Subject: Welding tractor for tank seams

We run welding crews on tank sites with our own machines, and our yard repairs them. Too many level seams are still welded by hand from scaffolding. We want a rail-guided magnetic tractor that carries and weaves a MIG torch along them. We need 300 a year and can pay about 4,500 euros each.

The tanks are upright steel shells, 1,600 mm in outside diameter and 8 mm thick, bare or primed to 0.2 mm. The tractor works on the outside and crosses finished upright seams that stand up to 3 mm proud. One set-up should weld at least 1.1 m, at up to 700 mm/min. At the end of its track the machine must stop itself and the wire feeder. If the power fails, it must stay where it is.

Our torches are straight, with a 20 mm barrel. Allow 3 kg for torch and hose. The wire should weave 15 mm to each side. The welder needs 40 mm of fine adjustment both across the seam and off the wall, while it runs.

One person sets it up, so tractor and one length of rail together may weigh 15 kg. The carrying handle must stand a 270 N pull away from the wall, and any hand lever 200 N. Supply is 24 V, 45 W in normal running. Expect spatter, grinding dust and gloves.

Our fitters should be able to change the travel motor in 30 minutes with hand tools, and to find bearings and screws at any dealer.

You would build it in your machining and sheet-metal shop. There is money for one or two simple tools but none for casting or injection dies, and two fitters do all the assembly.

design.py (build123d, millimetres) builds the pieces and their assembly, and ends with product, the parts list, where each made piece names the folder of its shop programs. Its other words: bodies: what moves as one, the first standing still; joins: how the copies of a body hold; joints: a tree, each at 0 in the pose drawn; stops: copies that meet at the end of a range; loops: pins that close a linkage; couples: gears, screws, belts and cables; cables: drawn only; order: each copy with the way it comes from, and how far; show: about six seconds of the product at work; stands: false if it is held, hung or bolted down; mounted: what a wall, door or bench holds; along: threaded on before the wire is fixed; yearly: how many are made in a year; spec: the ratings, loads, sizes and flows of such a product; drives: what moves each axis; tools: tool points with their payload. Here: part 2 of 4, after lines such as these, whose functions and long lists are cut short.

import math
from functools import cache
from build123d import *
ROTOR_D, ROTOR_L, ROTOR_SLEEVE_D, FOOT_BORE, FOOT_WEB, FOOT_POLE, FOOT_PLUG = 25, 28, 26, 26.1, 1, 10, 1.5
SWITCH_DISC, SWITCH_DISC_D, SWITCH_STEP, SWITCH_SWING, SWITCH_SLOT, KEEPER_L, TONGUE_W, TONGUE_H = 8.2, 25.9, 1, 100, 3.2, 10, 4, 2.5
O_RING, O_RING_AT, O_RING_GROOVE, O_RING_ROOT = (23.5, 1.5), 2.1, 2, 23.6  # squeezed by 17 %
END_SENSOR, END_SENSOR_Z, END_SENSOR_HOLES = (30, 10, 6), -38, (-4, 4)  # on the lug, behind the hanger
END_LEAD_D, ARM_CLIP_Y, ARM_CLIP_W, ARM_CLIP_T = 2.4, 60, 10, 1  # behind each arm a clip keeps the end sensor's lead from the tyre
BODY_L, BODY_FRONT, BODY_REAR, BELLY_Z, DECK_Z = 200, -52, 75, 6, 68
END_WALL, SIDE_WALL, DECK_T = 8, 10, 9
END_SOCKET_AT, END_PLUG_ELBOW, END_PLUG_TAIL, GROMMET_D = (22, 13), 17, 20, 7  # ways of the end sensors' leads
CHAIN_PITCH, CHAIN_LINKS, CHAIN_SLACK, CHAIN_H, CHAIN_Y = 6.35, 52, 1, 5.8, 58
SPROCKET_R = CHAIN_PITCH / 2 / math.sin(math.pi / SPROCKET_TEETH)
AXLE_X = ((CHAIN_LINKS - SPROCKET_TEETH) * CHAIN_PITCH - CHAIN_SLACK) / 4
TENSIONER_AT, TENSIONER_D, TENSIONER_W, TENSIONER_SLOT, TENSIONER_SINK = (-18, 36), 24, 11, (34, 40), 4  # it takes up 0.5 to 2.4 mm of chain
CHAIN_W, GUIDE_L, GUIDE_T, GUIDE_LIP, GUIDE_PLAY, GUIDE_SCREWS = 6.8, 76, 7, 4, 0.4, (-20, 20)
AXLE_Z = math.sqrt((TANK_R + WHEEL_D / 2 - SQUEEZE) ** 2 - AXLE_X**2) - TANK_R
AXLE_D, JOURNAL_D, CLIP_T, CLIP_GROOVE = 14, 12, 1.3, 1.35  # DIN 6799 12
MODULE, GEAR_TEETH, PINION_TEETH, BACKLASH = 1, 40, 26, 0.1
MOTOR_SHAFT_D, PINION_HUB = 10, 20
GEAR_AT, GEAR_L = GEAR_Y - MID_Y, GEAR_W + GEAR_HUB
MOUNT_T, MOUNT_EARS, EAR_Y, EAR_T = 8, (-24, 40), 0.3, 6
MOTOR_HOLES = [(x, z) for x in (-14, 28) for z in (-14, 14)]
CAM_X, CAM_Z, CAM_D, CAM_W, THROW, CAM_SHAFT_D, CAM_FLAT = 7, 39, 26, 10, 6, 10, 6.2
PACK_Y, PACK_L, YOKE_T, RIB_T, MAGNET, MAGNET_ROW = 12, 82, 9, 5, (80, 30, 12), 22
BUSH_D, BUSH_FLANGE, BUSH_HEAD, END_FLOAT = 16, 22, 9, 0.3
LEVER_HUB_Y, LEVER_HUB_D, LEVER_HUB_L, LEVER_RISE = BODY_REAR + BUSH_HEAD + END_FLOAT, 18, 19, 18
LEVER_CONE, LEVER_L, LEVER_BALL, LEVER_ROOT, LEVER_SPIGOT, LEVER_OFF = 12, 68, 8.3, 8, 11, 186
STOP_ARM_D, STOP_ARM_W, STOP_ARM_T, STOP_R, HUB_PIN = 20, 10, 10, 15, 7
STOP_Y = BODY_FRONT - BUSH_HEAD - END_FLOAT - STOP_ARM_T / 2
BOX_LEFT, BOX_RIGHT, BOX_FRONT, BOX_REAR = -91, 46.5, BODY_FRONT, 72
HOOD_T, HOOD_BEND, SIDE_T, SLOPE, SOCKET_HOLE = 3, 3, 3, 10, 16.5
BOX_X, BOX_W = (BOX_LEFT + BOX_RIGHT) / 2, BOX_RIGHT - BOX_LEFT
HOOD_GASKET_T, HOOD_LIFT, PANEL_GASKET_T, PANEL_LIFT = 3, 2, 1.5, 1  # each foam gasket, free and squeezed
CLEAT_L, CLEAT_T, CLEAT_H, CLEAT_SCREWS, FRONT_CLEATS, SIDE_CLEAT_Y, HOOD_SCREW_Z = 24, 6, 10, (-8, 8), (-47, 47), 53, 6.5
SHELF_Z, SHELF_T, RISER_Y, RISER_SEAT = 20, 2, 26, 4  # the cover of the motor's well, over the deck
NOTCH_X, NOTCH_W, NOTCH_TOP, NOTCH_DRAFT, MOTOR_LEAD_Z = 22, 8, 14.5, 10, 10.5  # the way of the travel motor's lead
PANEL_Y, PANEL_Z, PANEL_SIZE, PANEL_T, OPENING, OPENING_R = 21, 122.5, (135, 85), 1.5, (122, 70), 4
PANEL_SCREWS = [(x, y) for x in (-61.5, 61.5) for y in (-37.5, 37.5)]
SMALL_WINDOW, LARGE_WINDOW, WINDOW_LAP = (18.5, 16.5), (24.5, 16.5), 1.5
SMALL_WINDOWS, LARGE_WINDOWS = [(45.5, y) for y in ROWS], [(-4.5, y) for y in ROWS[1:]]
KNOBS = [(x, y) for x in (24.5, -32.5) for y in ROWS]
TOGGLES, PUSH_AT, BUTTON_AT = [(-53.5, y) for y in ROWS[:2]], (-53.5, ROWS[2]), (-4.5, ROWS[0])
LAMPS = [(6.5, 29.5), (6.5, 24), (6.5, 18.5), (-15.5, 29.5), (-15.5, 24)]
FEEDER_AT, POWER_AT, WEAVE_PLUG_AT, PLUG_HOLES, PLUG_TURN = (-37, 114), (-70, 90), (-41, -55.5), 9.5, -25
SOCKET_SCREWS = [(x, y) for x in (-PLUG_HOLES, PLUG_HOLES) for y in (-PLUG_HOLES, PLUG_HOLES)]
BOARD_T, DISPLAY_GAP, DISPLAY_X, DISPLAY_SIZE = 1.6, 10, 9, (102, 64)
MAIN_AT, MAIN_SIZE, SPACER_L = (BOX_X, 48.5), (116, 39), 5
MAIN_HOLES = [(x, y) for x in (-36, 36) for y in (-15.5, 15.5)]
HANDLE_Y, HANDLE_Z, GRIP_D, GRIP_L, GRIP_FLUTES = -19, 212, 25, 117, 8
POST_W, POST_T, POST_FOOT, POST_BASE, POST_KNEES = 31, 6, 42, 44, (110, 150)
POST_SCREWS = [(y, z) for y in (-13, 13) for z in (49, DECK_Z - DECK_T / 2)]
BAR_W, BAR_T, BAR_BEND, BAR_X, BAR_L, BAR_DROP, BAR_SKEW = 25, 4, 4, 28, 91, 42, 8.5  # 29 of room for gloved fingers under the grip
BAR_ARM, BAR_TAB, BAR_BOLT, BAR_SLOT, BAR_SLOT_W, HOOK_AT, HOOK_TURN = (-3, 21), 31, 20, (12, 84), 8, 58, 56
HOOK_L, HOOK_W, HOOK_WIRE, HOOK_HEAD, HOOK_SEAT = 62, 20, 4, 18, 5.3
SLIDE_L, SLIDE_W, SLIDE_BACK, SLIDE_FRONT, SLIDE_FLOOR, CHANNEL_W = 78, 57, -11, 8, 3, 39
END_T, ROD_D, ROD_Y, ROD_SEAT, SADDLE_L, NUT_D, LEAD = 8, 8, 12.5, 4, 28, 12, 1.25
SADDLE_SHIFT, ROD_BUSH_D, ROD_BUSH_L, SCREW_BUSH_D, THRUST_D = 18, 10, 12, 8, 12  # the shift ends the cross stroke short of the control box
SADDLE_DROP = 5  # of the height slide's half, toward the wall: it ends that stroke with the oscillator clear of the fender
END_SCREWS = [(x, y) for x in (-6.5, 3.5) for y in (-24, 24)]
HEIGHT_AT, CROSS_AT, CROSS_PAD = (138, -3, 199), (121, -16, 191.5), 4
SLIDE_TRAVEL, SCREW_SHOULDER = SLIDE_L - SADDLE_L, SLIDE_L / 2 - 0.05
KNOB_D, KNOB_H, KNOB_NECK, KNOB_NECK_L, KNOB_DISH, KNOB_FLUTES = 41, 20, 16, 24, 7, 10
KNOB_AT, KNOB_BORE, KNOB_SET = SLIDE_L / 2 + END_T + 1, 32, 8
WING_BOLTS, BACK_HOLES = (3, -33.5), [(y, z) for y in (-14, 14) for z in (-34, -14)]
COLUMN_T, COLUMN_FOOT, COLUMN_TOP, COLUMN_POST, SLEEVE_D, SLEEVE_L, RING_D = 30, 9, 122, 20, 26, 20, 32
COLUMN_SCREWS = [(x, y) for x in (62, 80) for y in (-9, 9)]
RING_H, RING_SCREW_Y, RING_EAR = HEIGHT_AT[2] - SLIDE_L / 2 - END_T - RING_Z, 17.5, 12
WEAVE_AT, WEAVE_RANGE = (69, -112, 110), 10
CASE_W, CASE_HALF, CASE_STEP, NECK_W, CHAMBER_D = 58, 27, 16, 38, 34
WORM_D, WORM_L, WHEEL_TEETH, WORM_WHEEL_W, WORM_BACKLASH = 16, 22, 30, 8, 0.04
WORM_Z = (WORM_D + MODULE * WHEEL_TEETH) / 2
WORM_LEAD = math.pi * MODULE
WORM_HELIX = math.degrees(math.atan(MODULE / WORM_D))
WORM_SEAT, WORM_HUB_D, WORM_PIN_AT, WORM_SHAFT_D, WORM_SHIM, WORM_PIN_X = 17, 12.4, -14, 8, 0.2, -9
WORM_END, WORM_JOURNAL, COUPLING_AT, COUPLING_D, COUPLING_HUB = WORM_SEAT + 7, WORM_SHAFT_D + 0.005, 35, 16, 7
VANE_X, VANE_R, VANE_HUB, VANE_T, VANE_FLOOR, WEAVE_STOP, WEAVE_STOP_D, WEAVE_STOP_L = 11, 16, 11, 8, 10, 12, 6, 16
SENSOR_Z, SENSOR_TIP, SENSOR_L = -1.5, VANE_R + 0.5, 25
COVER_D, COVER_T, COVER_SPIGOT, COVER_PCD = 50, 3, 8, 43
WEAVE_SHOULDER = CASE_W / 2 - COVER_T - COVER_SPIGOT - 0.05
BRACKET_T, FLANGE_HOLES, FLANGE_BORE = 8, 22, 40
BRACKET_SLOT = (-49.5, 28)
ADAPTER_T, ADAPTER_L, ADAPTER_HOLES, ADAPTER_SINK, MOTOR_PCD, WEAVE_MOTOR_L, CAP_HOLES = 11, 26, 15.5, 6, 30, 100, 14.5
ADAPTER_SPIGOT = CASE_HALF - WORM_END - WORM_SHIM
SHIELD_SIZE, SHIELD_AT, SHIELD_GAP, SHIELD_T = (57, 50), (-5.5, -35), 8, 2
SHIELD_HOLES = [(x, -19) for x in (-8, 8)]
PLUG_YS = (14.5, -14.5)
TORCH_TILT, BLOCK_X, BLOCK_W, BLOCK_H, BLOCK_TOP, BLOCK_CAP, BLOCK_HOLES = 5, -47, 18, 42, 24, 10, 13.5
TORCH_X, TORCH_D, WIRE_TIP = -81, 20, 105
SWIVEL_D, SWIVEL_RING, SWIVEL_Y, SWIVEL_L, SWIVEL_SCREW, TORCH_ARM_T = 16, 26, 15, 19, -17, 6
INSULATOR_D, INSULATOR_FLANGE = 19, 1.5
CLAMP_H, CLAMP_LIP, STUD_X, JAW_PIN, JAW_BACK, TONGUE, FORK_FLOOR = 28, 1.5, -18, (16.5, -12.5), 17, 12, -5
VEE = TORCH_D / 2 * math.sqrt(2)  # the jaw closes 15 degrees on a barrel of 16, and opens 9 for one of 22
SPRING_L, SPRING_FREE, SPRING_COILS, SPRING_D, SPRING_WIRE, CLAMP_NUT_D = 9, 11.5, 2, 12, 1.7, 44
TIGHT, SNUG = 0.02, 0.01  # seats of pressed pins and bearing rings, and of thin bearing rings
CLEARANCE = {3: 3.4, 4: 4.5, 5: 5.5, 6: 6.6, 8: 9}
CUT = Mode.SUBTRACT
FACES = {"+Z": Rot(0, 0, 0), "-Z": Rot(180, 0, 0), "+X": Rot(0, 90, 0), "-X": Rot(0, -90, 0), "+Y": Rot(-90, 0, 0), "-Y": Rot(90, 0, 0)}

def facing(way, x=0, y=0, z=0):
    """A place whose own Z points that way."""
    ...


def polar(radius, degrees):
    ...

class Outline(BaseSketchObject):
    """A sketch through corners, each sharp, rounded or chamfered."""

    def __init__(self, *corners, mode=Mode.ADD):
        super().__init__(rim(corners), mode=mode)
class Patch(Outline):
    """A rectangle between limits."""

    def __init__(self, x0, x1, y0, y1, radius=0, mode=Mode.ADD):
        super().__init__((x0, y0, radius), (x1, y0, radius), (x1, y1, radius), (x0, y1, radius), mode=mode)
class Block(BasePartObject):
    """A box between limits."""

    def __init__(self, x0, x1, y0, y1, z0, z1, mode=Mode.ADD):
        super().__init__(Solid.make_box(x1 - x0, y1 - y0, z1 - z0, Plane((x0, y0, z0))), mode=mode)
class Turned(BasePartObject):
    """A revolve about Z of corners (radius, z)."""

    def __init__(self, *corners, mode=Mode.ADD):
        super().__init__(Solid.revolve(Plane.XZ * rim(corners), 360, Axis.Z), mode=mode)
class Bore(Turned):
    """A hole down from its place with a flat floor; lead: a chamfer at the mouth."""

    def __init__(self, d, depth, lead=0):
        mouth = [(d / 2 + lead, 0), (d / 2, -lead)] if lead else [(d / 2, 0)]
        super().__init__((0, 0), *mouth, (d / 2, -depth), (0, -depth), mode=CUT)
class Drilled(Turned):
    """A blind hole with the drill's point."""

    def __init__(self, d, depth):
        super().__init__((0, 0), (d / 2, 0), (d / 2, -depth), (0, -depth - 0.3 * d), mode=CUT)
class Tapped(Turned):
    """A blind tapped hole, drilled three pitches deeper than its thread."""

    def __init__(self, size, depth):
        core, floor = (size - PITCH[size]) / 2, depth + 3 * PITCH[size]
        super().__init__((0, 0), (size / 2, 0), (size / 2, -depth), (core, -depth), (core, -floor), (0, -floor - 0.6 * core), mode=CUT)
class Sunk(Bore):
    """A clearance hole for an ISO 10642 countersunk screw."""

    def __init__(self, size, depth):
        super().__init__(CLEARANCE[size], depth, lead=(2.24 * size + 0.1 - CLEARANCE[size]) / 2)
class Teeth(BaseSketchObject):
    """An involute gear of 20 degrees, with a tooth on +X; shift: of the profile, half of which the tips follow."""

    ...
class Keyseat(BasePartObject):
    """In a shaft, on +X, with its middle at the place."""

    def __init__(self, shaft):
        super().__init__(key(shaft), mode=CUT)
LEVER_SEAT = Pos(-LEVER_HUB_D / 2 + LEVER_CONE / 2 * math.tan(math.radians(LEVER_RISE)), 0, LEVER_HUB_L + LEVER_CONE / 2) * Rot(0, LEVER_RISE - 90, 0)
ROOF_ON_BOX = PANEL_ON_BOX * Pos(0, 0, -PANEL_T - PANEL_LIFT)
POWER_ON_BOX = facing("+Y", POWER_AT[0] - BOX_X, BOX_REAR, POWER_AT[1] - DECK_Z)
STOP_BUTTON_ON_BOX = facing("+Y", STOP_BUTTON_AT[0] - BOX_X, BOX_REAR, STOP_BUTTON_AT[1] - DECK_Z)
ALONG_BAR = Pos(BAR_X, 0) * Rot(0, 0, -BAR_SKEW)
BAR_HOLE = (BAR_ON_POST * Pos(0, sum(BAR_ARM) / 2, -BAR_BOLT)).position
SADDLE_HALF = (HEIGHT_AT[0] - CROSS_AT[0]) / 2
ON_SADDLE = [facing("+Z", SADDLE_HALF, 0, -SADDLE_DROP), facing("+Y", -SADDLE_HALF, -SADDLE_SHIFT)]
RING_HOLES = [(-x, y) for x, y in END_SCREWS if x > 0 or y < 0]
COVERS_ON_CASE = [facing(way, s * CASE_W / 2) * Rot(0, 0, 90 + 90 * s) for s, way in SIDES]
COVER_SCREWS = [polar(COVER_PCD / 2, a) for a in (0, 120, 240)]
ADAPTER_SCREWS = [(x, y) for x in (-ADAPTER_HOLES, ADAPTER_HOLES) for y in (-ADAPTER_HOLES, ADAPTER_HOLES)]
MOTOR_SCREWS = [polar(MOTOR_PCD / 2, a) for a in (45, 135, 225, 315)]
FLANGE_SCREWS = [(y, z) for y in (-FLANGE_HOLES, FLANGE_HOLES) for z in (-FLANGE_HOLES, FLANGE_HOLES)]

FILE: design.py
def make_stop_arm():
    """Meets a pin at each end of the lever's swing."""
    with BuildPart() as arm:
        with BuildSketch() as outline:
            Circle(STOP_ARM_D / 2)
            Patch(-STOP_ARM_W / 2, STOP_ARM_W / 2, 0, STOP_R + 3, 1)
            fillet(outline.vertices().filter_by(lambda v: 1 < v.Y < STOP_ARM_D / 2), 3.2)
        extrude(amount=STOP_ARM_T / 2, both=True)
        with Locations((0, 0, STOP_ARM_T / 2)):
            Bore(CAM_SHAFT_D + 0.02, STOP_ARM_T, lead=0.4)
        with Locations(facing("+X", STOP_ARM_D / 2)):
            Bore(4, STOP_ARM_D)
    return arm.part


def make_cam_shaft():
    r, start, end = CAM_SHAFT_D / 2, STOP_Y - 6, LEVER_HUB_Y + 2 * HUB_PIN - 0.5
    with BuildPart() as shaft:
        Turned((0, start), (r, start, -0.5), (r, end, -0.5), (0, end))
        Block(-r, r, r - 1, r, PACK_Y - CAM_FLAT / 2, PACK_Y + CAM_FLAT / 2, mode=CUT)  # the set screw finds the cam's place in it
        with Locations(*[facing("+X", r, 0, z) for z in (STOP_Y, LEVER_HUB_Y + HUB_PIN)]):
            Bore(4, 2 * r)
    return shaft.part


def make_lever_bush():
    bore = CAM_SHAFT_D / 2 + 0.1
    with BuildPart() as bush:
        Turned((bore, -SIDE_WALL), (BUSH_D / 2 + 0.03, -SIDE_WALL, -0.5), (BUSH_D / 2 + 0.03, 0), (BUSH_FLANGE / 2, 0), (BUSH_FLANGE / 2, BUSH_HEAD, -0.5), (bore, BUSH_HEAD, -0.4))
    return bush.part


def make_lever_hub():
    r = LEVER_HUB_D / 2
    with BuildPart() as hub:
        Turned((0, 0), (r, 0, -0.5), (r, LEVER_HUB_L), (r - LEVER_CONE * math.tan(math.radians(LEVER_RISE)), LEVER_HUB_L + LEVER_CONE, -0.5), (0, LEVER_HUB_L + LEVER_CONE))
        with Locations(facing("-Z")):
            Bore(CAM_SHAFT_D + 0.02, 2 * HUB_PIN, lead=0.4)
        with Locations(facing("+X", r, 0, HUB_PIN)):
            Bore(4, 2 * r)
        with Locations(LEVER_SEAT):
            Drilled(LEVER_ROOT, LEVER_SPIGOT)
    return hub.part


def make_lever():
    """Its root goes into the hub at full section."""
    root = LEVER_ROOT / 2 - 0.02
    with BuildPart() as lever:
        Turned((0, 2.1 - LEVER_SPIGOT), (1.2, -LEVER_SPIGOT), (root, -LEVER_SPIGOT, -0.5), (root, 0), (LEVER_BALL + 0.5, LEVER_L + LEVER_BALL, LEVER_BALL - 0.5), (0, LEVER_L + LEVER_BALL))
    return lever.part


# ---------------------------------------------------------------- Control box


def hood_section(inset, radius):
    """The hood's outline over the deck, that far inside its skin."""
    roof = lambda y: PANEL_Z - DECK_Z - (y - PANEL_Y) * math.tan(math.radians(SLOPE)) - (PANEL_T + PANEL_LIFT + inset) / math.cos(math.radians(SLOPE))
    front, rear = BOX_FRONT + inset, BOX_REAR - inset
    return (front, HOOD_LIFT), (rear, HOOD_LIFT), (rear, roof(rear), radius), (front, roof(front), radius)


def make_hood():
    with BuildPart() as hood:
        with BuildSketch(Plane.YZ):
            Outline(*hood_section(0, HOOD_BEND + HOOD_T))
            Outline(*hood_section(HOOD_T, HOOD_BEND), mode=CUT)
        extrude(amount=BOX_W / 2, both=True)
        with BuildSketch(Plane(ROOF_ON_BOX)):
            RectangleRounded(*OPENING, OPENING_R)
            with Locations(*PANEL_SCREWS):
                Circle(1.5)
        extrude(amount=-HOOD_T, mode=CUT)
        with Locations(ROOF_ON_BOX * Pos(WEAVE_PLUG_AT), POWER_ON_BOX):
            Bore(SOCKET_HOLE, HOOD_T)
            with Locations(*SOCKET_SCREWS):
                Bore(3, HOOD_T)
        with Locations(STOP_BUTTON_ON_BOX):
            Bore(SOCKET_HOLE, HOOD_T)
        with Locations(*[facing("-Y", x, BOX_FRONT, HOOD_SCREW_Z) for x in FRONT_CLEATS]):
            Bore(CLEARANCE[3], HOOD_T)
    return hood.part


def make_hood_side():
    with BuildPart() as side:
        with BuildSketch(Plane.YZ):
            Outline(*hood_section(HOOD_T, HOOD_BEND))
            with Locations((SIDE_CLEAT_Y, HOOD_SCREW_Z)):
                Circle(CLEARANCE[3] / 2, mode=CUT)
        extrude(amount=SIDE_T / 2, both=True)
    return side.part


def make_socket_side():
    """The hood's left side, with the hole of a 16 mm circular socket."""
    blank = make_hood_side()
    with BuildPart() as side:
        add(blank)
        with Locations(facing("-X", -SIDE_T / 2, FEEDER_AT[0], FEEDER_AT[1] - DECK_Z)):
            Bore(SOCKET_HOLE, SIDE_T)
    return side.part


def notch_corners(bottom, wider=0):
    """The tapered notch in the well cover's riser, down to that height over the deck."""
    half, top = NOTCH_W / 2 + wider, NOTCH_TOP + wider
    foot = half + (top - bottom) * math.tan(math.radians(NOTCH_DRAFT))
    return (NOTCH_X - foot, bottom), (NOTCH_X + foot, bottom), (NOTCH_X + half, top, 2 + wider), (NOTCH_X - half, top, 2 + wider)


def make_well_cover():
    """Welded into the hood, it roofs the travel motor and its pinion and walls them off from the boards and leads."""
    front, inner, outer, top = BOX_FRONT + HOOD_T, RISER_Y - SHELF_T / 2, RISER_Y + SHELF_T / 2, SHELF_Z + SHELF_T
    with BuildPart() as cover:
        with BuildSketch(Plane.YZ):
            Outline((front, SHELF_Z), (inner, SHELF_Z, SHELF_T), (inner, HOOD_LIFT), (outer, HOOD_LIFT), (outer, top, 2 * SHELF_T), (front, top))
        extrude(amount=BOX_W / 2 - SIDE_T, both=True)
        with BuildSketch(Plane.XZ.offset(-RISER_Y)):
            Outline(*notch_corners(0))
        extrude(amount=SHELF_T, both=True, mode=CUT)
    return cover.part


def make_lead_seal():
    """Stands on the hood's gasket and fills the riser's notch. The travel motor's lead is laid in through its slit."""
    with BuildPart() as seal:
        with BuildSketch(Plane.XZ):
            Outline(*notch_corners(HOOD_GASKET_T, wider=1))
            with Locations((NOTCH_X, MOTOR_LEAD_Z)):
                Circle(1.75, mode=CUT)
            Patch(NOTCH_X - 0.2, NOTCH_X + 0.2, 0, MOTOR_LEAD_Z, mode=CUT)
        extrude(amount=RISER_SEAT / 2, both=True)
    return seal.part


def make_hood_gasket():
    """Self-adhesive closed-cell foam on the deck, under the hood's edge and the riser."""
    inner = BOX_W / 2 - SIDE_T
    with BuildPart() as gasket:
        with BuildSketch():
            Patch(-BOX_W / 2, BOX_W / 2, BOX_FRONT, BOX_REAR)
            Patch(-inner, inner, BOX_FRONT + HOOD_T, RISER_Y - RISER_SEAT / 2, mode=CUT)
            Patch(-inner, inner, RISER_Y + RISER_SEAT / 2, BOX_REAR - HOOD_T, mode=CUT)
        extrude(amount=HOOD_GASKET_T)
    return gasket.part


def make_panel_gasket():
    """The same foam, on the hood's roof."""
    with BuildPart() as gasket:
        with BuildSketch():
            RectangleRounded(*PANEL_SIZE, 4)
            RectangleRounded(*OPENING, OPENING_R, mode=CUT)
            with Locations(*PANEL_SCREWS):
                Circle(CLEARANCE[3] / 2, mode=CUT)
        extrude(amount=PANEL_GASKET_T)
    return gasket.part


def make_hood_cleat():
    """Stays on the deck and takes one of the hood's screws from outside. The origin is on the deck, at the hood's inner face."""
    with BuildPart() as cleat:
        with BuildSketch(Plane.XZ):
            Patch(-CLEAT_L / 2, CLEAT_L / 2, 0, CLEAT_H)
            with Locations((0, HOOD_SCREW_Z)):
                Circle(1.5, mode=CUT)
        extrude(amount=-CLEAT_T)
        with Locations(*[(x, CLEAT_T / 2, CLEAT_H) for x in CLEAT_SCREWS]):
            Bore(CLEARANCE[3], CLEAT_H)
    return cleat.part


def panel_holes():
    """The panel's round holes: x, y and diameter."""
    holes = [(PANEL_SCREWS, CLEARANCE[3]), (KNOBS, 7.2), (TOGGLES, 6.2), ([PUSH_AT, BUTTON_AT], 7.2), (LAMPS, 3.2)]
    return [(x, y, d) for places, d in holes for x, y in places]


def make_panel():
    with BuildPart() as panel:
        with BuildSketch():
            RectangleRounded(*PANEL_SIZE, 4)
            for size, places in ((SMALL_WINDOW, SMALL_WINDOWS), (LARGE_WINDOW, LARGE_WINDOWS)):
                with Locations(*places):
                    RectangleRounded(*size, 1.5, mode=CUT)
            for x, y, d in panel_holes():
                with Locations((x, y)):
                    Circle(d / 2, mode=CUT)
        extrude(amount=-PANEL_T)
    return panel.part


def pane(size):
    """Lies behind the panel, and laps its cut-out all round."""
    with BuildPart() as window:
        with BuildSketch():
            RectangleRounded(size[0] + 2 * WINDOW_LAP, size[1] + 2 * WINDOW_LAP, 1.5)
        extrude(amount=-PANEL_T)
    return window.part


def make_small_window():
    return pane(SMALL_WINDOW)


def make_large_window():
    return pane(LARGE_WINDOW)


def make_main_board():
    with BuildPart() as board:
        with BuildSketch():
            Rectangle(*MAIN_SIZE)
            with Locations(*MAIN_HOLES):
                Circle(1.6, mode=CUT)
        extrude(amount=BOARD_T)
    return board.part


def make_display_board():
    with BuildPart() as board:  # hangs on its six potentiometers
        with BuildSketch():
            Rectangle(*DISPLAY_SIZE)
            with Locations(*[(x - DISPLAY_X, y) for x, y in KNOBS]), GridLocations(9.6, 0, 2, 1):  # their mounting lugs
                Circle(0.9, mode=CUT)
        extrude(amount=BOARD_T)
    return board.part


# ---------------------------------------------------------------- Handle and cable hook


def make_handle_post():
    r, (low, high) = POST_W / 2, POST_KNEES
    with BuildPart() as post:
        with BuildSketch(Plane.YZ):
            Outline((-POST_BASE / 2, POST_FOOT, 3), (POST_BASE / 2, POST_FOOT, 3), (POST_BASE / 2, DECK_Z, 20), (r, low + 6, 40), (HANDLE_Y + r, high + 6, 20), (HANDLE_Y + r, HANDLE_Z + r, r),
                    (HANDLE_Y - r, HANDLE_Z + r, r), (HANDLE_Y - r, high, 40), (-r, low, 20), (-POST_BASE / 2, DECK_Z, 20))
            with Locations((HANDLE_Y, HANDLE_Z)):
                Circle(CLEARANCE[8] / 2, mode=CUT)
            with Locations((BAR_HOLE.Y, BAR_HOLE.Z)):
                Circle(CLEARANCE[6] / 2, mode=CUT)
            with Locations(*POST_SCREWS):
                Circle(CLEARANCE[5] / 2, mode=CUT)
        extrude(amount=-POST_T)
    return post.part


def make_grip():
    r, neck = GRIP_D / 2, GRIP_L - 15
    with BuildPart() as grip:
        Turned((0, 0), (r, 0, 3), (r, neck - 1), (r - 1, neck - 1), (r - 1, neck + 1), (r, neck + 1), (r, GRIP_L, 11), (0, GRIP_L))
        with PolarLocations(r + 2, GRIP_FLUTES, start_angle=180 / GRIP_FLUTES):
            Turned((0, 5), (3, 5, 3), (3, neck - 1, 3), (0, neck - 1), mode=CUT)
        with Locations(facing("-Z")):
            Tapped(8, 31)
    return grip.part


def make_hook_bar():
    """Slotted bar under the handle, on a side arm whose tab is bolted to the post; the origin is on its upper face, at the post."""
    near, far = BAR_ARM
    with BuildPart() as bar:
        with BuildSketch(Plane.XZ.offset(-near)):
            Outline((0, 0, BAR_BEND + BAR_T), (0, -BAR_TAB), (BAR_T, -BAR_TAB), (BAR_T, -BAR_T, BAR_BEND), (BAR_X - BAR_W / 2, -BAR_T), (BAR_X - BAR_W / 2, 0))
        extrude(amount=near - far)
        with BuildSketch():
            Outline(*bar_outline(BAR_BEND + BAR_T))
        extrude(amount=-BAR_T)
        with BuildSketch():
            with Locations(ALONG_BAR * Pos(0, sum(BAR_SLOT) / 2)):
                SlotOverall(BAR_SLOT[1] - BAR_SLOT[0], BAR_SLOT_W, rotation=90)
        extrude(amount=-BAR_T, mode=CUT)
        with Locations(facing("-X", 0, (near + far) / 2, -BAR_BOLT)):
            Bore(CLEARANCE[6], BAR_T)
    return bar.part


def on_bar(x, y):
    """A point of the slotted length, seen from the post."""
    return tuple((ALONG_BAR * Pos(x, y)).position)[:2]


def bar_outline(start):
    r, (near, far) = BAR_W / 2, BAR_ARM
    edge = lambda side, y: BAR_X + side * r / math.cos(math.radians(BAR_SKEW)) + y * math.tan(math.radians(BAR_SKEW))
    return (start, near), (edge(1, near), near, 3), (*on_bar(r, BAR_L), r - 0.5), (*on_bar(-r, BAR_L), r - 0.5), (edge(-1, far), far, 3), (start, far)


def make_hook_bolt():
    """The snap hook lies in the groove under its head, and a wing nut draws it down on the bar; the origin is on the bar."""
    with BuildPart() as bolt:
        Turned((0, -13), (3, -13, -0.6), (3, -3), (2.3, -3), (2.3, -1), (3, -1), (3, 0.5), (HOOK_HEAD / 2, 0.5), (HOOK_HEAD / 2, 6.5, 2.5), (0, 6.5))
        Block(-HOOK_HEAD, HOOK_HEAD, HOOK_SEAT - HOOK_WIRE / 2 - 0.1, HOOK_SEAT + HOOK_WIRE / 2 + 0.1, 0, HOOK_WIRE, mode=CUT)
    return bolt.part


# ---------------------------------------------------------------- Slides


def make_slide_column():
    """Leans out from the deck and ends in the post that the slides stand on; the origin is under the post, on the deck."""
    edge, top = BODY_L / 2 - HEIGHT_AT[0], COLUMN_TOP - DECK_Z
    with BuildPart() as column:
        with BuildSketch(Plane.XZ):
            Outline((edge - 45, 0), (edge, 0), (11, top - 14, 6), (11, top), (-15, top), (edge - 12, COLUMN_FOOT, 6.5), (edge - 45, COLUMN_FOOT))
        extrude(amount=COLUMN_T / 2, both=True)
        Turned((0, top), (COLUMN_POST / 2, top), (COLUMN_POST / 2, top + SLEEVE_L + 1), (0, top + SLEEVE_L + 1))
        with Locations(*[(x - HEIGHT_AT[0], y, COLUMN_FOOT) for x, y in COLUMN_SCREWS]):
            Bore(CLEARANCE[5], COLUMN_FOOT)
    return column.part


def make_post_sleeve():
    """Keeps welding current out of the chassis."""
    bore = COLUMN_POST / 2 + 0.01
    with BuildPart() as sleeve:
        Turned((bore, -2, -0.4), (15, -2), (15, 0), (SLEEVE_D / 2 - 0.01, 0), (SLEEVE_D / 2 - 0.01, SLEEVE_L, -0.5), (bore, SLEEVE_L))
        Block(-1, 1, 0, 16, -2, SLEEVE_L, mode=CUT)
    return sleeve.part


def make_post_clamp():
    """A split ring under the height slide."""
    with BuildPart() as clamp:
        with BuildSketch() as ring:
            Circle(RING_D / 2)
            Patch(-RING_EAR, RING_EAR, -SLIDE_W / 2, SLIDE_W / 2, 1)
            fillet(ring.vertices().filter_by(lambda v: 1 < abs(v.Y) < RING_D / 2), 6.5)
        extrude(amount=SLEEVE_L)
        Block(-SLIDE_FRONT, -SLIDE_BACK, -SLIDE_W / 2, -SLEEVE_D / 2 - 2, SLEEVE_L, RING_H)
        Block(-SLIDE_FRONT, -0.5, SLEEVE_D / 2 + 2, SLIDE_W / 2, SLEEVE_L, RING_H)
        with Locations(facing("-Z")):
            Bore(SLEEVE_D, SLEEVE_L, lead=0.5)
        Block(-0.5, 1.5, 0, SLIDE_W / 2, 0, RING_H, mode=CUT)
        with Locations(*[(x, y, RING_H) for x, y in RING_HOLES]):
            Bore(CLEARANCE[3], RING_H)
        with Locations(facing("+X", RING_EAR, RING_SCREW_Y, SLEEVE_L / 2)):
            Bore(CLEARANCE[6], RING_EAR)
            Bore(6, 2 * RING_EAR)
    return clamp.part


def slide_body(pad):
    with BuildPart() as body:
        with BuildSketch():
            Patch(SLIDE_BACK - pad, SLIDE_FRONT, -SLIDE_W / 2, SLIDE_W / 2, -0.5)
            Patch(SLIDE_BACK + SLIDE_FLOOR, SLIDE_FRONT, -CHANNEL_W / 2, CHANNEL_W / 2, mode=CUT)
        extrude(amount=SLIDE_L / 2, both=True)
        with Locations(facing("+Z", z=SLIDE_L / 2), facing("-Z", z=-SLIDE_L / 2)), Locations(*END_SCREWS):
            Tapped(3, 10)
        if pad:
            with Locations(*[facing("-X", SLIDE_BACK - pad, 0, z) for z in WING_BOLTS]):
                Bore(6, SLIDE_FLOOR + pad)
            with Locations(facing("-Y", -2, -SLIDE_W / 2, -20)):  # grease way to the rods
                Bore(3.4, (SLIDE_W - CHANNEL_W) / 2)
        else:
            with Locations(*[facing("-X", SLIDE_BACK, y, z) for y, z in BACK_HOLES]):  # spare M4 mounting holes
                Bore(4, SLIDE_FLOOR)
    return body.part


def make_height_slide_body():
    return slide_body(0)


def make_cross_slide_body():
    return slide_body(CROSS_PAD)


def make_end_plate():
    with BuildPart() as plate:
        with BuildSketch():
            Patch(SLIDE_BACK, SLIDE_FRONT, -SLIDE_W / 2, SLIDE_W / 2, -0.5)
        extrude(amount=END_T)
        with Locations((0, 0, END_T)), Locations(*END_SCREWS):
            Bore(CLEARANCE[3], END_T)
            Bore(6.5, 4)
        with Locations(facing("-Z")):
            Bore(SCREW_BUSH_D, END_T)
            Bore(THRUST_D + 0.2, 2)  # the bush's flange and the thrust washer
            with GridLocations(0, 2 * ROD_Y, 1, 2):
                Bore(ROD_D, ROD_SEAT + 0.5, lead=0.3)
    return plate.part

def make_saddle():
    """Two saddles back to back in one piece: the +X half runs in the height slide, the other in the cross slide."""
    reach, wide, long = SADDLE_HALF - SLIDE_BACK - SLIDE_FLOOR - 0.4, CHANNEL_W / 2 - 0.5, SADDLE_L / 2
    with BuildPart() as saddle:
        Block(0, reach, -wide, wide, -long - SADDLE_DROP, long - SADDLE_DROP)
        Block(-reach, 0, -long - SADDLE_SHIFT, long - SADDLE_SHIFT, -wide, wide)
        with Locations(*[half * Pos(0, 0, long) for half in ON_SADDLE]):
            Bore(NUT_D, SADDLE_L, lead=0.3)
        with Locations(*[half * FACES[way] * Pos(0, 0, long) for half in ON_SADDLE for way in ("+Z", "-Z")]), GridLocations(0, 2 * ROD_Y, 1, 2):
            Bore(ROD_BUSH_D, long, lead=0.3)
    return saddle.part


def make_slide_nut():
    with BuildPart() as nut:
        Turned((4, -10), (NUT_D / 2 - 0.02, -10, -0.5), (NUT_D / 2 - 0.02, 10, -0.5), (4, 10))
    return nut.part


def make_lead_screw():
    """M8 between two journals; its shoulders bear on thrust washers."""
    end, seat = SCREW_SHOULDER, KNOB_AT + KNOB_BORE
    foot, tip = 1 - END_T - end, seat + 9.5
    with BuildPart() as screw:
        Turned((0, foot + 2.6), (1.5, foot), (2.99, foot, -0.4), (2.99, -end), (4, -end, -0.3), (4, end, -0.3), (2.99, end), (2.99, seat, -0.3), (2, seat), (2, tip, -0.4), (1.2, tip), (0, tip - 2.1))
        Block(2.5, 4, -3, 3, KNOB_AT + KNOB_SET - 4, KNOB_AT + KNOB_SET + 4, mode=CUT)
    return screw.part


def make_slide_knob():
    r, top = KNOB_D / 2, KNOB_NECK_L + KNOB_H
    with BuildPart() as knob:
        Turned((3.05, 0, -0.3), (KNOB_NECK / 2, 0, -0.5), (KNOB_NECK / 2, KNOB_NECK_L), (r, KNOB_NECK_L, -2), (r, top - 2.5), (r - 3.5, top), (r - 6, top, -0.5),
               (r - 6, top - KNOB_DISH, 2), (2.25, top - KNOB_DISH), (2.25, KNOB_BORE), (3.05, KNOB_BORE))
        with BuildSketch(Plane.XY.offset(KNOB_NECK_L)):
            with PolarLocations(r + 3.5, KNOB_FLUTES):
                Circle(5.5)
        extrude(amount=KNOB_H, mode=CUT)
        with Locations(facing("+X", KNOB_NECK / 2, 0, KNOB_SET)):
            Bore(4, KNOB_NECK / 2 - 1)
    return knob.part


# ---------------------------------------------------------------- Oscillator


def make_oscillator_bracket():
    """A flat dog-leg; the origin is the weave axis, on the face that the case is bolted to."""
    y, z = -WEAVE_AT[1], CROSS_AT[2] - WEAVE_AT[2]
    top, bottom, end, side = z + SLIDE_W / 2, z - SLIDE_W / 2, y + 37, CASE_HALF + 2
    with BuildPart() as bracket:
        with BuildSketch(Plane.YZ):
            Outline((-side, -32, 4), (side, -32, 4), (side, 4, 15), (y - 46, bottom, 15), (end, bottom, 10), (end, top, 10), (y - 63, top, 12), (side + 1, 36, 8), (-side, 36, 4))
            Circle(FLANGE_BORE / 2, mode=CUT)
            with Locations((y + sum(BRACKET_SLOT) / 2, z)):
                SlotOverall(BRACKET_SLOT[1] - BRACKET_SLOT[0] + 6, CLEARANCE[6], mode=CUT)
        extrude(amount=BRACKET_T)
        with Locations(*[facing("+X", BRACKET_T, a, b) for a, b in FLANGE_SCREWS]):
            Sunk(4, BRACKET_T)
    return bracket.part


def make_oscillator_case():
    h, top = CASE_HALF, WORM_Z + NECK_W / 2
    with BuildPart() as case:
        with BuildSketch(Plane.YZ):
            Outline((-h, -h, 3), (h, -h, 3), (h, h), (CASE_STEP, h, 3.2), (CASE_STEP, top), (-h, top))
        extrude(amount=CASE_W / 2, both=True)
        Block(-NECK_W / 2, NECK_W / 2, 0, h, 0, top)
        with Locations(*COVERS_ON_CASE):
            Bore(CHAMBER_D, CASE_W / 2)
            Bore(COVER_D + 0.4, COVER_T)
            with Locations(*[(x, y, -COVER_T) for x, y in COVER_SCREWS]):
                Tapped(3, 6)
        with Locations(*[facing("+X", CASE_W / 2, y, z) for y, z in FLANGE_SCREWS]):
            Tapped(4, 9)
        with Locations(facing("-Y", 0, -h, WORM_Z)):
            Bore(22, 2 * h, lead=0.4)  # one seat for both 608 bearings, the cap and the adapter
            with GridLocations(2 * CAP_HOLES, 0, 2, 1):
                Tapped(3, 6)
        with Locations(facing("+Y", 0, h, WORM_Z)):
            Bore(22, h, lead=0.4)
            with Locations(*ADAPTER_SCREWS):
                Tapped(3, 6)
        with Locations(*[facing("-Y", x, -h, z) for x, z in SHIELD_HOLES]):
            Tapped(4, 8)
        with Locations(facing("+Y", VANE_X, h, SENSOR_Z)):  # home sensor, M5 x 0.5
            Bore(5, h - 14)
        with Locations(facing("-Z", VANE_X, 0, -h)):  # the weave's stop pin
            Bore(WEAVE_STOP_D - TIGHT, h - 14, lead=0.3)
        with Locations(*[(0, y, top) for y in PLUG_YS]):  # grease plugs
            Bore(5, NECK_W / 2 - 6)
    return case.part


def make_bearing_cover():
    """Holds a 6901 bearing and a 12 x 19 x 3 shaft seal."""
    inner, seat = -COVER_T - COVER_SPIGOT, (24 - SNUG) / 2
    with BuildPart() as cover:
        Turned((6.5, 0), (6.5, inner + 9.3), (9.5, inner + 9.3), (9.5, inner + 6), (seat, inner + 6), (seat, inner, -0.4), (CHAMBER_D / 2 - 0.01, inner, -0.5),
               (CHAMBER_D / 2 - 0.01, -COVER_T), (COVER_D / 2, -COVER_T), (COVER_D / 2, 0))
        with Locations(*COVER_SCREWS):
            Sunk(3, COVER_T)
    return cover.part


def make_weave_shaft():
    shoulder, start = WEAVE_SHOULDER, BLOCK_X - BLOCK_W / 2
    with BuildPart() as shaft:
        Turned((0, start), (6, start, -0.5), (6, -shoulder), (7, -shoulder, -0.3), (7, shoulder, -0.3), (6, shoulder), (6, CASE_W / 2, -0.5), (0, CASE_W / 2))
        with Locations(facing("+Y", 0, 7, WORM_PIN_X)):
            Bore(4 - TIGHT, 14)
        with Locations(facing("+X", 7, 0, VANE_X)):
            Bore(4, 14)
    return shaft.part


def make_home_vane():
    """Its rim covers the home sensor over one half of the swing, so its edge is the centre. Its notch meets the stop pin 2 degrees past each end of the weave."""
    flank = lambda x: WEAVE_STOP_D / 2 / math.cos(math.radians(WEAVE_STOP)) + x * math.tan(math.radians(WEAVE_STOP))
    with BuildPart() as vane:
        with BuildSketch() as outline:
            Circle(VANE_R)
            Patch(-VANE_R, -SENSOR_Z, -VANE_R, VANE_R, mode=CUT)
            Circle(VANE_HUB)
            fillet(outline.vertices().filter_by(lambda v: abs(v.X + SENSOR_Z) < 0.01 and abs(v.Y) < VANE_HUB), 1.6)
            Outline((VANE_FLOOR, flank(VANE_FLOOR), 1.6), (VANE_FLOOR, -flank(VANE_FLOOR), 1.6), (VANE_R, -flank(VANE_R)), (VANE_R, flank(VANE_R)), mode=CUT)
        extrude(amount=VANE_T / 2, both=True)
        with Locations((0, 0, VANE_T / 2)):
            Bore(14.02, VANE_T, lead=0.4)
        with Locations(facing("-X", -VANE_HUB)):
            Bore(4, 2 * VANE_HUB)
    return vane.part


def make_worm_shaft(stock=0):
    """Ground k5 for its two 608 bearings."""
    r, end = WORM_JOURNAL / 2 + stock, COUPLING_AT - COUPLING_HUB / 2
    with BuildPart() as shaft:
        Turned((0, -WORM_END), (r, -WORM_END, -0.4 - stock), (r, end, -0.4 - stock), (0, end))
        Block(WORM_SHAFT_D / 2 - 0.5, r, -r, r, end - COUPLING_HUB + 0.5, end, mode=CUT)
        with Locations(facing("+X", r, 0, WORM_PIN_AT)):
            Bore(3, 2 * r)
    return shaft.part


def make_worm_cap():
    with BuildPart() as cap:
        Turned((0, 3), (0, 1), (8.5, 1), (8.5, -3), (10.98, -3, -0.4), (10.98, 0), (NECK_W / 2, 0), (NECK_W / 2, 3, -0.5))
        with Locations((0, 0, 3)), GridLocations(2 * CAP_HOLES, 0, 2, 1):
            Sunk(3, 3)
    return cap.part


def make_motor_adapter():
    """Its spigot centres it in the worm's bore and holds the bearing in. It houses the coupling, and takes the 20 mm pilot and four M3 screws of the planetary head."""
    with BuildPart() as adapter:
        with BuildSketch():
            RectangleRounded(NECK_W, NECK_W, 2)
        extrude(amount=ADAPTER_T)
        Turned((0, -ADAPTER_SPIGOT), (10.98, -ADAPTER_SPIGOT, -0.4), (10.98, 0), (NECK_W / 2 - 0.5, 0), (NECK_W / 2 - 0.5, ADAPTER_L), (0, ADAPTER_L))
        with Locations((0, 0, ADAPTER_L)):
            Bore(COUPLING_D + 2, ADAPTER_L + ADAPTER_SPIGOT)
            Bore(20, 3, lead=0.4)
        with Locations((0, 0, ADAPTER_T)), Locations(*ADAPTER_SCREWS):
            Bore(CLEARANCE[3], ADAPTER_T)
        with Locations(facing("-Z")), Locations(*MOTOR_SCREWS):
            Bore(CLEARANCE[3], ADAPTER_L)
            Bore(6, ADAPTER_SINK)
    return adapter.part


def make_shield():
    with BuildPart() as shield:
        with BuildSketch():
            with Locations(SHIELD_AT):
                RectangleRounded(*SHIELD_SIZE, 2)
            with Locations(*SHIELD_HOLES):
                Circle(CLEARANCE[4] / 2, mode=CUT)
        extrude(amount=SHIELD_T)
    return shield.part


# ---------------------------------------------------------------- Torch holder


def shaft_clamp(y0, y1, hole):
    with BuildPart() as clamp:
        with BuildSketch(Plane.YZ):
            Patch(y0, y1, -BLOCK_H / 2, BLOCK_H / 2, -0.5)
            Circle(6, mode=CUT)
        extrude(amount=BLOCK_W / 2, both=True)
        with Locations(*[facing("+Y", 0, y1, z) for z in (-BLOCK_HOLES, BLOCK_HOLES)]):
            Bore(hole, y1 - y0)
    return clamp.part


def make_clamp_block():
    return shaft_clamp(0.6, BLOCK_TOP, 6)


def make_clamp_cap():
    return shaft_clamp(-BLOCK_CAP, -0.6, CLEARANCE[6])


def make_torch_arm():
    """A plate on the clamp block that ends in the split ring of the torch's swivel; the origin is on the torch's axis."""
    block, ear = BLOCK_X - TORCH_X, SWIVEL_SCREW - 6
    with BuildPart() as arm:
        with BuildSketch(Plane.XZ.offset(-BLOCK_TOP)):
            Outline((0, -SWIVEL_RING / 2), (block - 12, -19, 6), (block + BLOCK_W / 2, -19, 3), (block + BLOCK_W / 2, 19, 3), (block - 12, 19, 6), (0, SWIVEL_RING / 2))
        extrude(amount=-TORCH_ARM_T)
        with BuildSketch(Plane.XZ.offset(-SWIVEL_Y - INSULATOR_FLANGE)) as ring:
            Circle(SWIVEL_RING / 2)
            Patch(ear, 0, -8, 8, 2)
            fillet(ring.vertices().filter_by(lambda v: -SWIVEL_RING / 2 < v.X < -1), 3.2)
        extrude(amount=INSULATOR_FLANGE - SWIVEL_L)
        with Locations(facing("-Y", 0, SWIVEL_Y + INSULATOR_FLANGE)):
            Bore(INSULATOR_D, SWIVEL_L, lead=0.4)
        Block(ear, 0, SWIVEL_Y, SWIVEL_Y + SWIVEL_L, -0.75, 0.75, mode=CUT)
        with Locations((SWIVEL_SCREW, SWIVEL_Y + SWIVEL_L / 2, 8)):
            Bore(CLEARANCE[5], 8)
            Bore(5, 16)
        with Locations(*[facing("+Y", block, BLOCK_TOP + TORCH_ARM_T, z) for z in (-BLOCK_HOLES, BLOCK_HOLES)]):
            Bore(CLEARANCE[6], TORCH_ARM_T)
    return arm.part


def make_torch_clamp():
    """Seat of the torch, with its swivel spigot and the fork of the jaw. It bears the nut turned hard home, 2.1 kN in the stud."""
    x, y = JAW_PIN
    with BuildPart() as clamp:
        with BuildSketch():
            Outline((STUD_X - 7, CLAMP_LIP), (CLAMP_LIP - VEE, CLAMP_LIP), (0, VEE, 5.2), (x - 5, VEE - x + 5, 5.2), (x - 5, y - 6, 4), (x + 5, y - 6, 4), (x + 5, SWIVEL_Y, 3), (STUD_X - 7, SWIVEL_Y, 3))
        extrude(amount=CLAMP_H / 2, both=True)
        Block(x - 6, x + 6, y - 7, FORK_FLOOR, -TONGUE / 2, TONGUE / 2, mode=CUT)
        with Locations(facing("+Y", 0, SWIVEL_Y)):
            Turned((0, 0), (SWIVEL_D / 2 - 0.01, 0), (SWIVEL_D / 2 - 0.01, SWIVEL_L + 0.1, -0.4), (0, SWIVEL_L + 0.1))
            with Locations((0, 0, SWIVEL_L + 0.1)):
                Tapped(6, 14)
        with Locations(facing("+Y", STUD_X, SWIVEL_Y)):
            Bore(6, SWIVEL_Y - CLAMP_LIP)
        with Locations((x, y, CLAMP_H / 2)):
            Bore(4, CLAMP_H)
    return clamp.part


def make_torch_insulator():
    """Bonded on the clamp's spigot; with the spigot washer it keeps welding current out of the arm. The ring only squeezes it."""
    bore, r, end = SWIVEL_D / 2 + 0.02, INSULATOR_D / 2 - 0.01, SWIVEL_L + 0.1
    with BuildPart() as insulator:
        Turned((bore, 0, -0.4), (SWIVEL_RING / 2, 0), (SWIVEL_RING / 2, INSULATOR_FLANGE), (r, INSULATOR_FLANGE), (r, end, -0.4), (bore, end))
    return insulator.part


def make_torch_jaw():
    """Presses the barrel into the vee with twice the spring's force; the slot lets it swing over the stud."""
    (x, y), face = JAW_PIN, -TORCH_D / 2
    eye = JAW_BACK + y
    with BuildPart() as jaw:
        with BuildSketch():
            Outline((STUD_X - 9, face, 2), (STUD_X - 9, -JAW_BACK, 2), (x + eye, -JAW_BACK, eye), (x + eye, y + eye, eye), (x - 4, y + eye, 5), (5, face, 6))
        extrude(amount=CLAMP_H / 2, both=True)
        for s in (1, -1):
            with Locations((0, 0, s * (CLAMP_H + TONGUE - 0.4) / 4)):
                Block(x - 7.5, x + 6, -JAW_BACK, 0, -(CLAMP_H - TONGUE + 0.4) / 4, (CLAMP_H - TONGUE + 0.4) / 4, mode=CUT)
        with BuildSketch(Plane.XZ):
            with Locations((STUD_X - 1, 0)):
                SlotOverall(9, CLEARANCE[6])
        extrude(amount=JAW_BACK, mode=CUT)
        with Locations((x, y, CLAMP_H / 2)):
            Bore(4.3, CLAMP_H)
    return jaw.part


def make_clamp_spring():
    """Presses with 97 N, half a millimetre short of solid."""
    with BuildPart() as spring:
        Turned((SPRING_D / 2 - SPRING_WIRE, 0), (SPRING_D / 2, 0), (SPRING_D / 2, SPRING_L), (SPRING_D / 2 - SPRING_WIRE, SPRING_L))
    return spring.part


def make_clamp_nut():
    with BuildPart() as nut:  # knurled on its rim
        Turned((3, 0), (8.5, 0, -0.8), (8.5, 6), (CLAMP_NUT_D / 2, 6, -0.8), (CLAMP_NUT_D / 2, 13, -0.8), (3, 13))
    return nut.part


# ---------------------------------------------------------------- Bought parts

KEY_SIZE = {3: 2.5, 4: 3, 5: 4, 6: 5}


@cache
def screw(kind, size, length):
    """ISO4762 cap, ISO7380 button, ISO10642 countersunk or ISO4026 set screw."""
    r, tip = size / 2, [(0, -length), (size / 2, -length, -0.1 * size)]
    head = {3: 2.75, 4: 3.5, 5: 4.25, 6: 5}[size]
    corners, top, key = {
        "ISO4762": ([(r, 0), (head, 0), (head, size, -0.1 * size)], size, KEY_SIZE[size]),
        "ISO7380": ([(r, 0), (0.95 * size, 0), (0.95 * size, 0.1 * size), (0.75 * size, 0.38 * size), (0.42 * size, 0.55 * size)], 0.55 * size, 0.62 * size),
        "ISO10642": ([(r, -0.62 * size), (1.12 * size, 0)], 0, 0.62 * size),
        "ISO4026": ([(r, 0)], 0, size / 2),
    }[kind]
    with BuildPart() as part:
        Turned(*tip, *corners, (0, top))
        with BuildSketch(Plane.XY.offset(top)):
            RegularPolygon(key / 2, 6, major_radius=False)
        extrude(amount=-0.42 * size, mode=CUT)
    return part.part


@cache
def pan_screw(size, length):
    """ISO 7045, with its cross recess."""
    r, top = size / 2, 0.78 * size
    with BuildPart() as part:
        Turned((0, -length), (r, -length, -0.1 * size), (r, 0), (size, 0), (size, 0.35 * size), (0.6 * size, top), (0, top))
        with BuildSketch(Plane.XY.offset(top)):
            Rectangle(size, 0.2 * size)
            Rectangle(0.2 * size, size)
        extrude(amount=-0.5 * size, mode=CUT)
    return part.part


@cache
def ring(bore, outside, length, lead=0):
    """A washer, spacer, seal or bearing ring; without a bore, a pin, rod or magnet."""
    with BuildPart() as part:
        Turned((bore / 2, 0), (outside / 2, 0, -lead), (outside / 2, length, -lead), (bore / 2, length))
    return part.part


def rod(size, length):
    with BuildPart() as part:
        Turned((0, 0), (0, -length), (size / 2, -length, -0.1 * size), (size / 2, 0))
    return part.part


@cache
def nut(size, flats, height, collar=0, dome=0):
    with BuildPart() as part:
        with BuildSketch():
            RegularPolygon(flats / 2, 6, major_radius=False)
        extrude(amount=height)
        if collar or dome:
            Turned((0, height), (0.47 * flats, height), (0.47 * flats, collar + dome, 0.45 * flats if dome else -0.5), (0, collar + dome))
        with Locations(facing("-Z")):
            Bore(size, 1.2 * size if dome else height + collar)
    return part.part


@cache
def wing(length=0):
    """DIN 315 wing nut M6, or with a length the DIN 316 wing bolt."""
    with BuildPart() as part:
        Turned((0, 0), (6, 0), (4.8, 7.8), (0, 7.8))
        with BuildSketch(Plane.XZ):
            for s in (1, -1):
                Outline((s * 4, 2.8), (s * 9, 4.5), (s * 16, 12.5, 3), (s * 12, 16.5, 3), (s * 7, 13), (s * 4, 7.8))
        extrude(amount=1.2, both=True)
        if length:
            Turned((0, 0), (0, -length), (3, -length, -0.6), (3, 0))
        else:
            with Locations(facing("-Z")):
                Bore(6, 7.8)
    return part.part


def make_eye_bolt():
    with BuildPart() as bolt:
        Turned((0, -20), (3, -20, -0.6), (3, 0), (5.5, 0), (5.5, 2), (3, 4.5), (0, 4.5))
        with Locations(facing("+Y", z=11.5)):
            Torus(8.5, 2.2)
    return bolt.part


def make_snap_hook():
    with BuildPart() as hook:
        with BuildLine() as path:
            a, b = (HOOK_L - HOOK_W) / 2, HOOK_W - HOOK_WIRE
            Line((-a, 0), (a, 0))
            ThreePointArc((a, 0), (a + b / 2, b / 2), (a, b))
            Line((a, b), (-a, b))
            ThreePointArc((-a, b), (-a - b / 2, b / 2), (-a, 0))
        with BuildSketch(Plane.YZ.offset(-a)):
            Circle(HOOK_WIRE / 2)
        sweep(path=path.line)
    return hook.part


def make_e_clip():
    with BuildPart() as clip:
        with BuildSketch():
            Circle(11.5)
            Circle(JOURNAL_D / 2, mode=CUT)
            Patch(-12, 0, -5.2, 5.2, mode=CUT)
        extrude(amount=CLIP_T)
    return clip.part


def make_rivet():
    with BuildPart() as rivet:
        Turned((0, -5), (1.01, -5, -0.3), (1.01, 0), (1.75, 0), (1.75, 1.2, 1.1), (0, 1.2))
    return rivet.part


def make_screw_bush():
    with BuildPart() as bush:
        Turned((3.01, 0), (THRUST_D / 2, 0), (THRUST_D / 2, 1), (SCREW_BUSH_D / 2 + 0.015, 1), (SCREW_BUSH_D / 2 + 0.015, 7, -0.3), (3.01, 7))
    return bush.part


def make_foot_magnet():
    with BuildPart() as magnet:
        Turned((0, -ROTOR_L), (ROTOR_D / 2, -ROTOR_L, -0.3), (ROTOR_D / 2, 0, -0.3), (0, 0))
        Block(-ROTOR_D, ROTOR_D, -TONGUE_W / 2 - 0.05, TONGUE_W / 2 + 0.05, -TONGUE_H - 0.3, 0, mode=CUT)
    return magnet.part


def make_end_sensor():
    """It looks up from its outer end; the origin is on its seat, between its screws."""
    length, width, height = END_SENSOR
    with BuildPart() as sensor:
        with BuildSketch():
            Patch(-8, length - 8, -width / 2, width / 2, 1)
        extrude(amount=height)
        with Locations(*[(x, 0, height) for x in END_SENSOR_HOLES]):
            Sunk(3, height)
    return sensor.part


def make_end_socket():
    """An M8 sensor connector of IEC 61076-2-104, screwed in from outside."""
    with BuildPart() as socket:
        with BuildSketch():
            RegularPolygon(5.5, 6, major_radius=False, rotation=30)
        extrude(amount=3)
        Turned((0, -END_WALL), (4, -END_WALL, -0.5), (4, 10), (0, 10))
    return socket.part


def make_end_plug():
    """Moulded onto the end sensor's lead."""
    with BuildPart() as plug:
        Turned((4, 4), (5, 4, -0.5), (5, 12, -0.5), (4.5, 12), (4.5, END_PLUG_ELBOW + 4.5, 3), (0, END_PLUG_ELBOW + 4.5), (0, 10), (4, 10))
        with Locations(facing("-Y", z=END_PLUG_ELBOW)):
            Turned((0, 0), (3.5, 0), (3.5, 11), (2.2, END_PLUG_TAIL), (0, END_PLUG_TAIL))
    return plug.part


def make_grommet():
    with BuildPart() as grommet:
        Turned((1.2, -DECK_T), (GROMMET_D / 2 + 0.1, -DECK_T, -0.5), (GROMMET_D / 2 + 0.1, 0), (4.5, 0), (4.5, 1.5, 0.5), (1.2, 1.5))
    return grommet.part


def make_lead_clip():
    with BuildPart() as clip:
        Block(-9.5, 9.5, -9.5, 9.5, 0, 1)
        with BuildSketch(Plane.XZ):
            Outline((-8, 1), (-6.5, 1), (-6.5, 6), (6.5, 6), (6.5, 1.8), (8, 1.8), (8, 7.5, 2), (-8, 7.5, 2))
        extrude(amount=4, both=True)
    return clip.part


def make_arm_clip():
    """The lead is pushed in from +X, under the lip."""
    half, r, t, roof = ARM_CLIP_W / 2, END_LEAD_D / 2, ARM_CLIP_T, ARM_CLIP_T + END_LEAD_D
    with BuildPart() as clip:
        Block(-half, half, -half, half, 0, t)
        with BuildSketch(Plane.XZ):
            Outline((-r - t, t), (-r, t), (-r, roof, r), (r / 2, roof), (r + t / 2, roof - t), (half - t, roof), (half - t, roof + t), (-r - t, roof + t, r + t))
        extrude(amount=half - 2 * t, both=True)
    return clip.part


def make_o_ring():
    bore, cord = O_RING
    with BuildPart() as seal:
        Torus((bore + cord) / 2, cord / 2)
    return seal.part


def make_magnet_block():
    with BuildPart() as block:
        Box(*MAGNET)
    return block.part


def wrap(wheels, by):
    """The outline round wheels (x, y, radius), listed anticlockwise, that far outside them."""
    ways = [math.degrees(math.atan2(b[1] - a[1], b[0] - a[0]) - math.acos((a[2] - b[2]) / math.dist(a[:2], b[:2]))) for a, b in zip(wheels, wheels[1:] + wheels[:1])]
    at = lambda wheel, angle: Vector(wheel[:2]) + Vector(polar(wheel[2] + by, angle))
    edges = []
    for k, wheel in enumerate(wheels):
        start, end = ways[k - 1], ways[k]
        edges += [Edge.make_three_point_arc(at(wheel, start), at(wheel, start + (end - start) % 360 / 2), at(wheel, end)), Edge.make_line(at(wheel, end), at(wheels[(k + 1) % len(wheels)], end))]
    return Face(Wire(edges))


def make_chain():
    """The two rows of plates, and the rollers of the straight runs."""
    x, z = TENSIONER_AT
    wheels = [(-AXLE_X, 0, SPROCKET_R), (AXLE_X, 0, SPROCKET_R), (x, z - AXLE_Z, (TENSIONER_D + CHAIN_H) / 2)]
    runs = wrap(wheels, 0).edges().filter_by(GeomType.LINE)
    rollers = [p for run in runs for p in run.positions([(k + 0.5) * CHAIN_PITCH / run.length for k in range(int(run.length / CHAIN_PITCH))]) if abs(p.X) < AXLE_X - 12]
    with BuildPart() as chain:
        for s in (1, -1):
            with BuildSketch(Plane.XY.offset(s * 1.6)):
                add(wrap(wheels, CHAIN_H / 2))
                add(wrap(wheels, -CHAIN_H / 2), mode=CUT)
            extrude(amount=s * (CHAIN_W / 2 - 1.6))
        with BuildSketch():
            add(wrap(wheels, CHAIN_H / 2))
            add(wrap(wheels, 1.55), mode=CUT)
            Rectangle(2 * AXLE_X - 2, 6 * SPROCKET_R, mode=CUT)
            with Locations(*rollers):
                Circle(1.65)
        extrude(amount=1.6, both=True)
    return chain.part


def make_travel_motor():
    """Worm gearbox, motor can and encoder; the origin is the output shaft, on the mounting face."""
    with BuildPart() as motor:
        with BuildSketch():
            Patch(-20, 38, -20, 20, 4)
        extrude(amount=-36)
        with Locations(facing("+X", 38, 0, -18)):
            Turned((0, 0), (15.5, 0), (15.5, 49, 1.5), (14, 49), (14, 58, 1), (0, 58))
        Turned((0, 0), (6.95, 0), (6.95, 2), (0, 2))
        with Locations((0, 0, 2)):
            Bore(MOTOR_SHAFT_D + 0.05, 22)
        with Locations(*MOTOR_HOLES):
            Bore(4, 9)
    return motor.part


def make_travel_motor_shaft():
    with BuildPart() as shaft:
        Turned((0, -20), (MOTOR_SHAFT_D / 2, -20), (MOTOR_SHAFT_D / 2, 26, -0.4), (0, 26))
        with Locations((0, 0, MOUNT_T + GEAR_L / 2)):
            Keyseat(MOTOR_SHAFT_D)
    return shaft.part


def make_weave_motor_shaft():
    with BuildPart() as shaft:
        Turned((0, -20), (3, -20), (3, 14, -0.4), (0, 14))
        Block(2.5, 3, -3, 3, 4, 14, mode=CUT)
    return shaft.part


def make_worm_wheel():
    """Its throat wraps the worm, so the teeth bear along a line: about 280 MPa at 4 N m."""
    half, r = WORM_WHEEL_W / 2, WORM_D / 2
    with BuildPart() as wheel:
        for z in (-half, 0, half):
            twist = math.degrees(z * math.tan(math.radians(WORM_HELIX)) / (MODULE * WHEEL_TEETH / 2))
            with BuildSketch(Plane.XY.offset(z).rotated((0, 0, twist))):
                Teeth(WHEEL_TEETH, WORM_BACKLASH, 0.85 * (r - math.sqrt(r * r - z * z)))
        loft()
        Turned((0, -half), (0, WORM_PIN_X - 5), (11, WORM_PIN_X - 5, -0.5), (11, -half))
        with Locations(facing("-Z", z=WORM_PIN_X - 5)):
            Bore(14.02, half - WORM_PIN_X + 5, lead=0.4)
        with Locations(facing("+Y", 0, 11, WORM_PIN_X)):
            Bore(4, 22)
    return wheel.part


def make_worm():
    """Single start, right hand; its lead angle of 3.6 degrees locks it. Its hubs pass the thrust to the bearings."""
    root, tip, hub, bore, half = WORM_D / 2 - 1.25 * MODULE, WORM_D / 2 + MODULE, WORM_HUB_D / 2, WORM_SHAFT_D / 2 + 0.01, WORM_L / 2
    deep, first = 2.5 * MODULE, -4.25 * WORM_LEAD
    flank = deep * math.tan(math.radians(20))
    floor = WORM_LEAD / 2 + WORM_BACKLASH - flank
    with BuildPart() as turn:
        with BuildLine() as path:
            Helix(WORM_LEAD, WORM_LEAD, WORM_D / 2)
        with BuildSketch(Plane.XZ):
            Outline((root, -floor / 2), (root + deep, -floor / 2 - flank), (root + deep, floor / 2 + flank), (root, floor / 2))
        sweep(path=path.line, is_frenet=True)
    side = [(bore, WORM_SEAT, -0.3), (hub, WORM_SEAT), (hub, half), (tip, half, -1.5)]
    with BuildPart() as worm:
        Turned(*side, *[(c[0], -c[1], *c[2:]) for c in reversed(side)])
        for k in range(9):
            with Locations((0, 0, first + k * WORM_LEAD)):
                add(turn.part, mode=CUT)
        with Locations(facing("+X", hub, 0, WORM_PIN_AT)):
            Bore(3, WORM_HUB_D)
    return worm.part


def coupling_hub(bore):
    """Of an Oldham coupling; the origin is the middle of the disc."""
    near, r = COUPLING_HUB / 2, COUPLING_D / 2
    with BuildPart() as hub:
        Block(-r, r, -2, 2, 1, near)
        Turned((0, 0), (r, 0), (r, near), (0, near), mode=Mode.INTERSECT)
        Turned((0, near), (r, near), (r, near + COUPLING_HUB, -0.3), (0, near + COUPLING_HUB))
        with Locations((0, 0, near + COUPLING_HUB)):
            Bore(bore + 0.02, 2 * COUPLING_HUB, lead=0.3)
        with Locations(facing("+X", r, 0, COUPLING_HUB)):
            Bore(3, r - 1)
    return hub.part


def make_coupling_disc():
    half, r = COUPLING_HUB / 2 - 0.1, COUPLING_D / 2
    with BuildPart() as disc:
        Turned((0, -half), (r, -half), (r, half), (0, half))
        Block(-r, r, -2, 2, -half, -0.8, mode=CUT)
        Block(-2, 2, -r, r, 0.8, half, mode=CUT)
    return disc.part


def make_weave_motor():
    """Planetary head, motor can, and the encoder's cap with its two screws."""
    end = WEAVE_MOTOR_L
    with BuildPart() as motor:
        Turned((0, -2), (9.99, -2, -0.3), (9.99, 0), (19, 0), (19, 32), (18.6, 32), (18.6, 33), (19, 33), (19, end - 11, 1.5), (15, end - 11), (15, end - 3, 1), (4.5, end - 3), (4.5, end, 1), (0, end))
        with GridLocations(22, 0, 2, 1):
            Turned((0, end - 3), (2.2, end - 3), (2.2, end - 1.4, 1), (0, end - 1.4))
        with Locations(facing("-Z", z=-2)):
            Bore(6.05, 22)
        with Locations(facing("-Z")), Locations(*MOTOR_SCREWS):
            Bore(3, 7)
    return motor.part
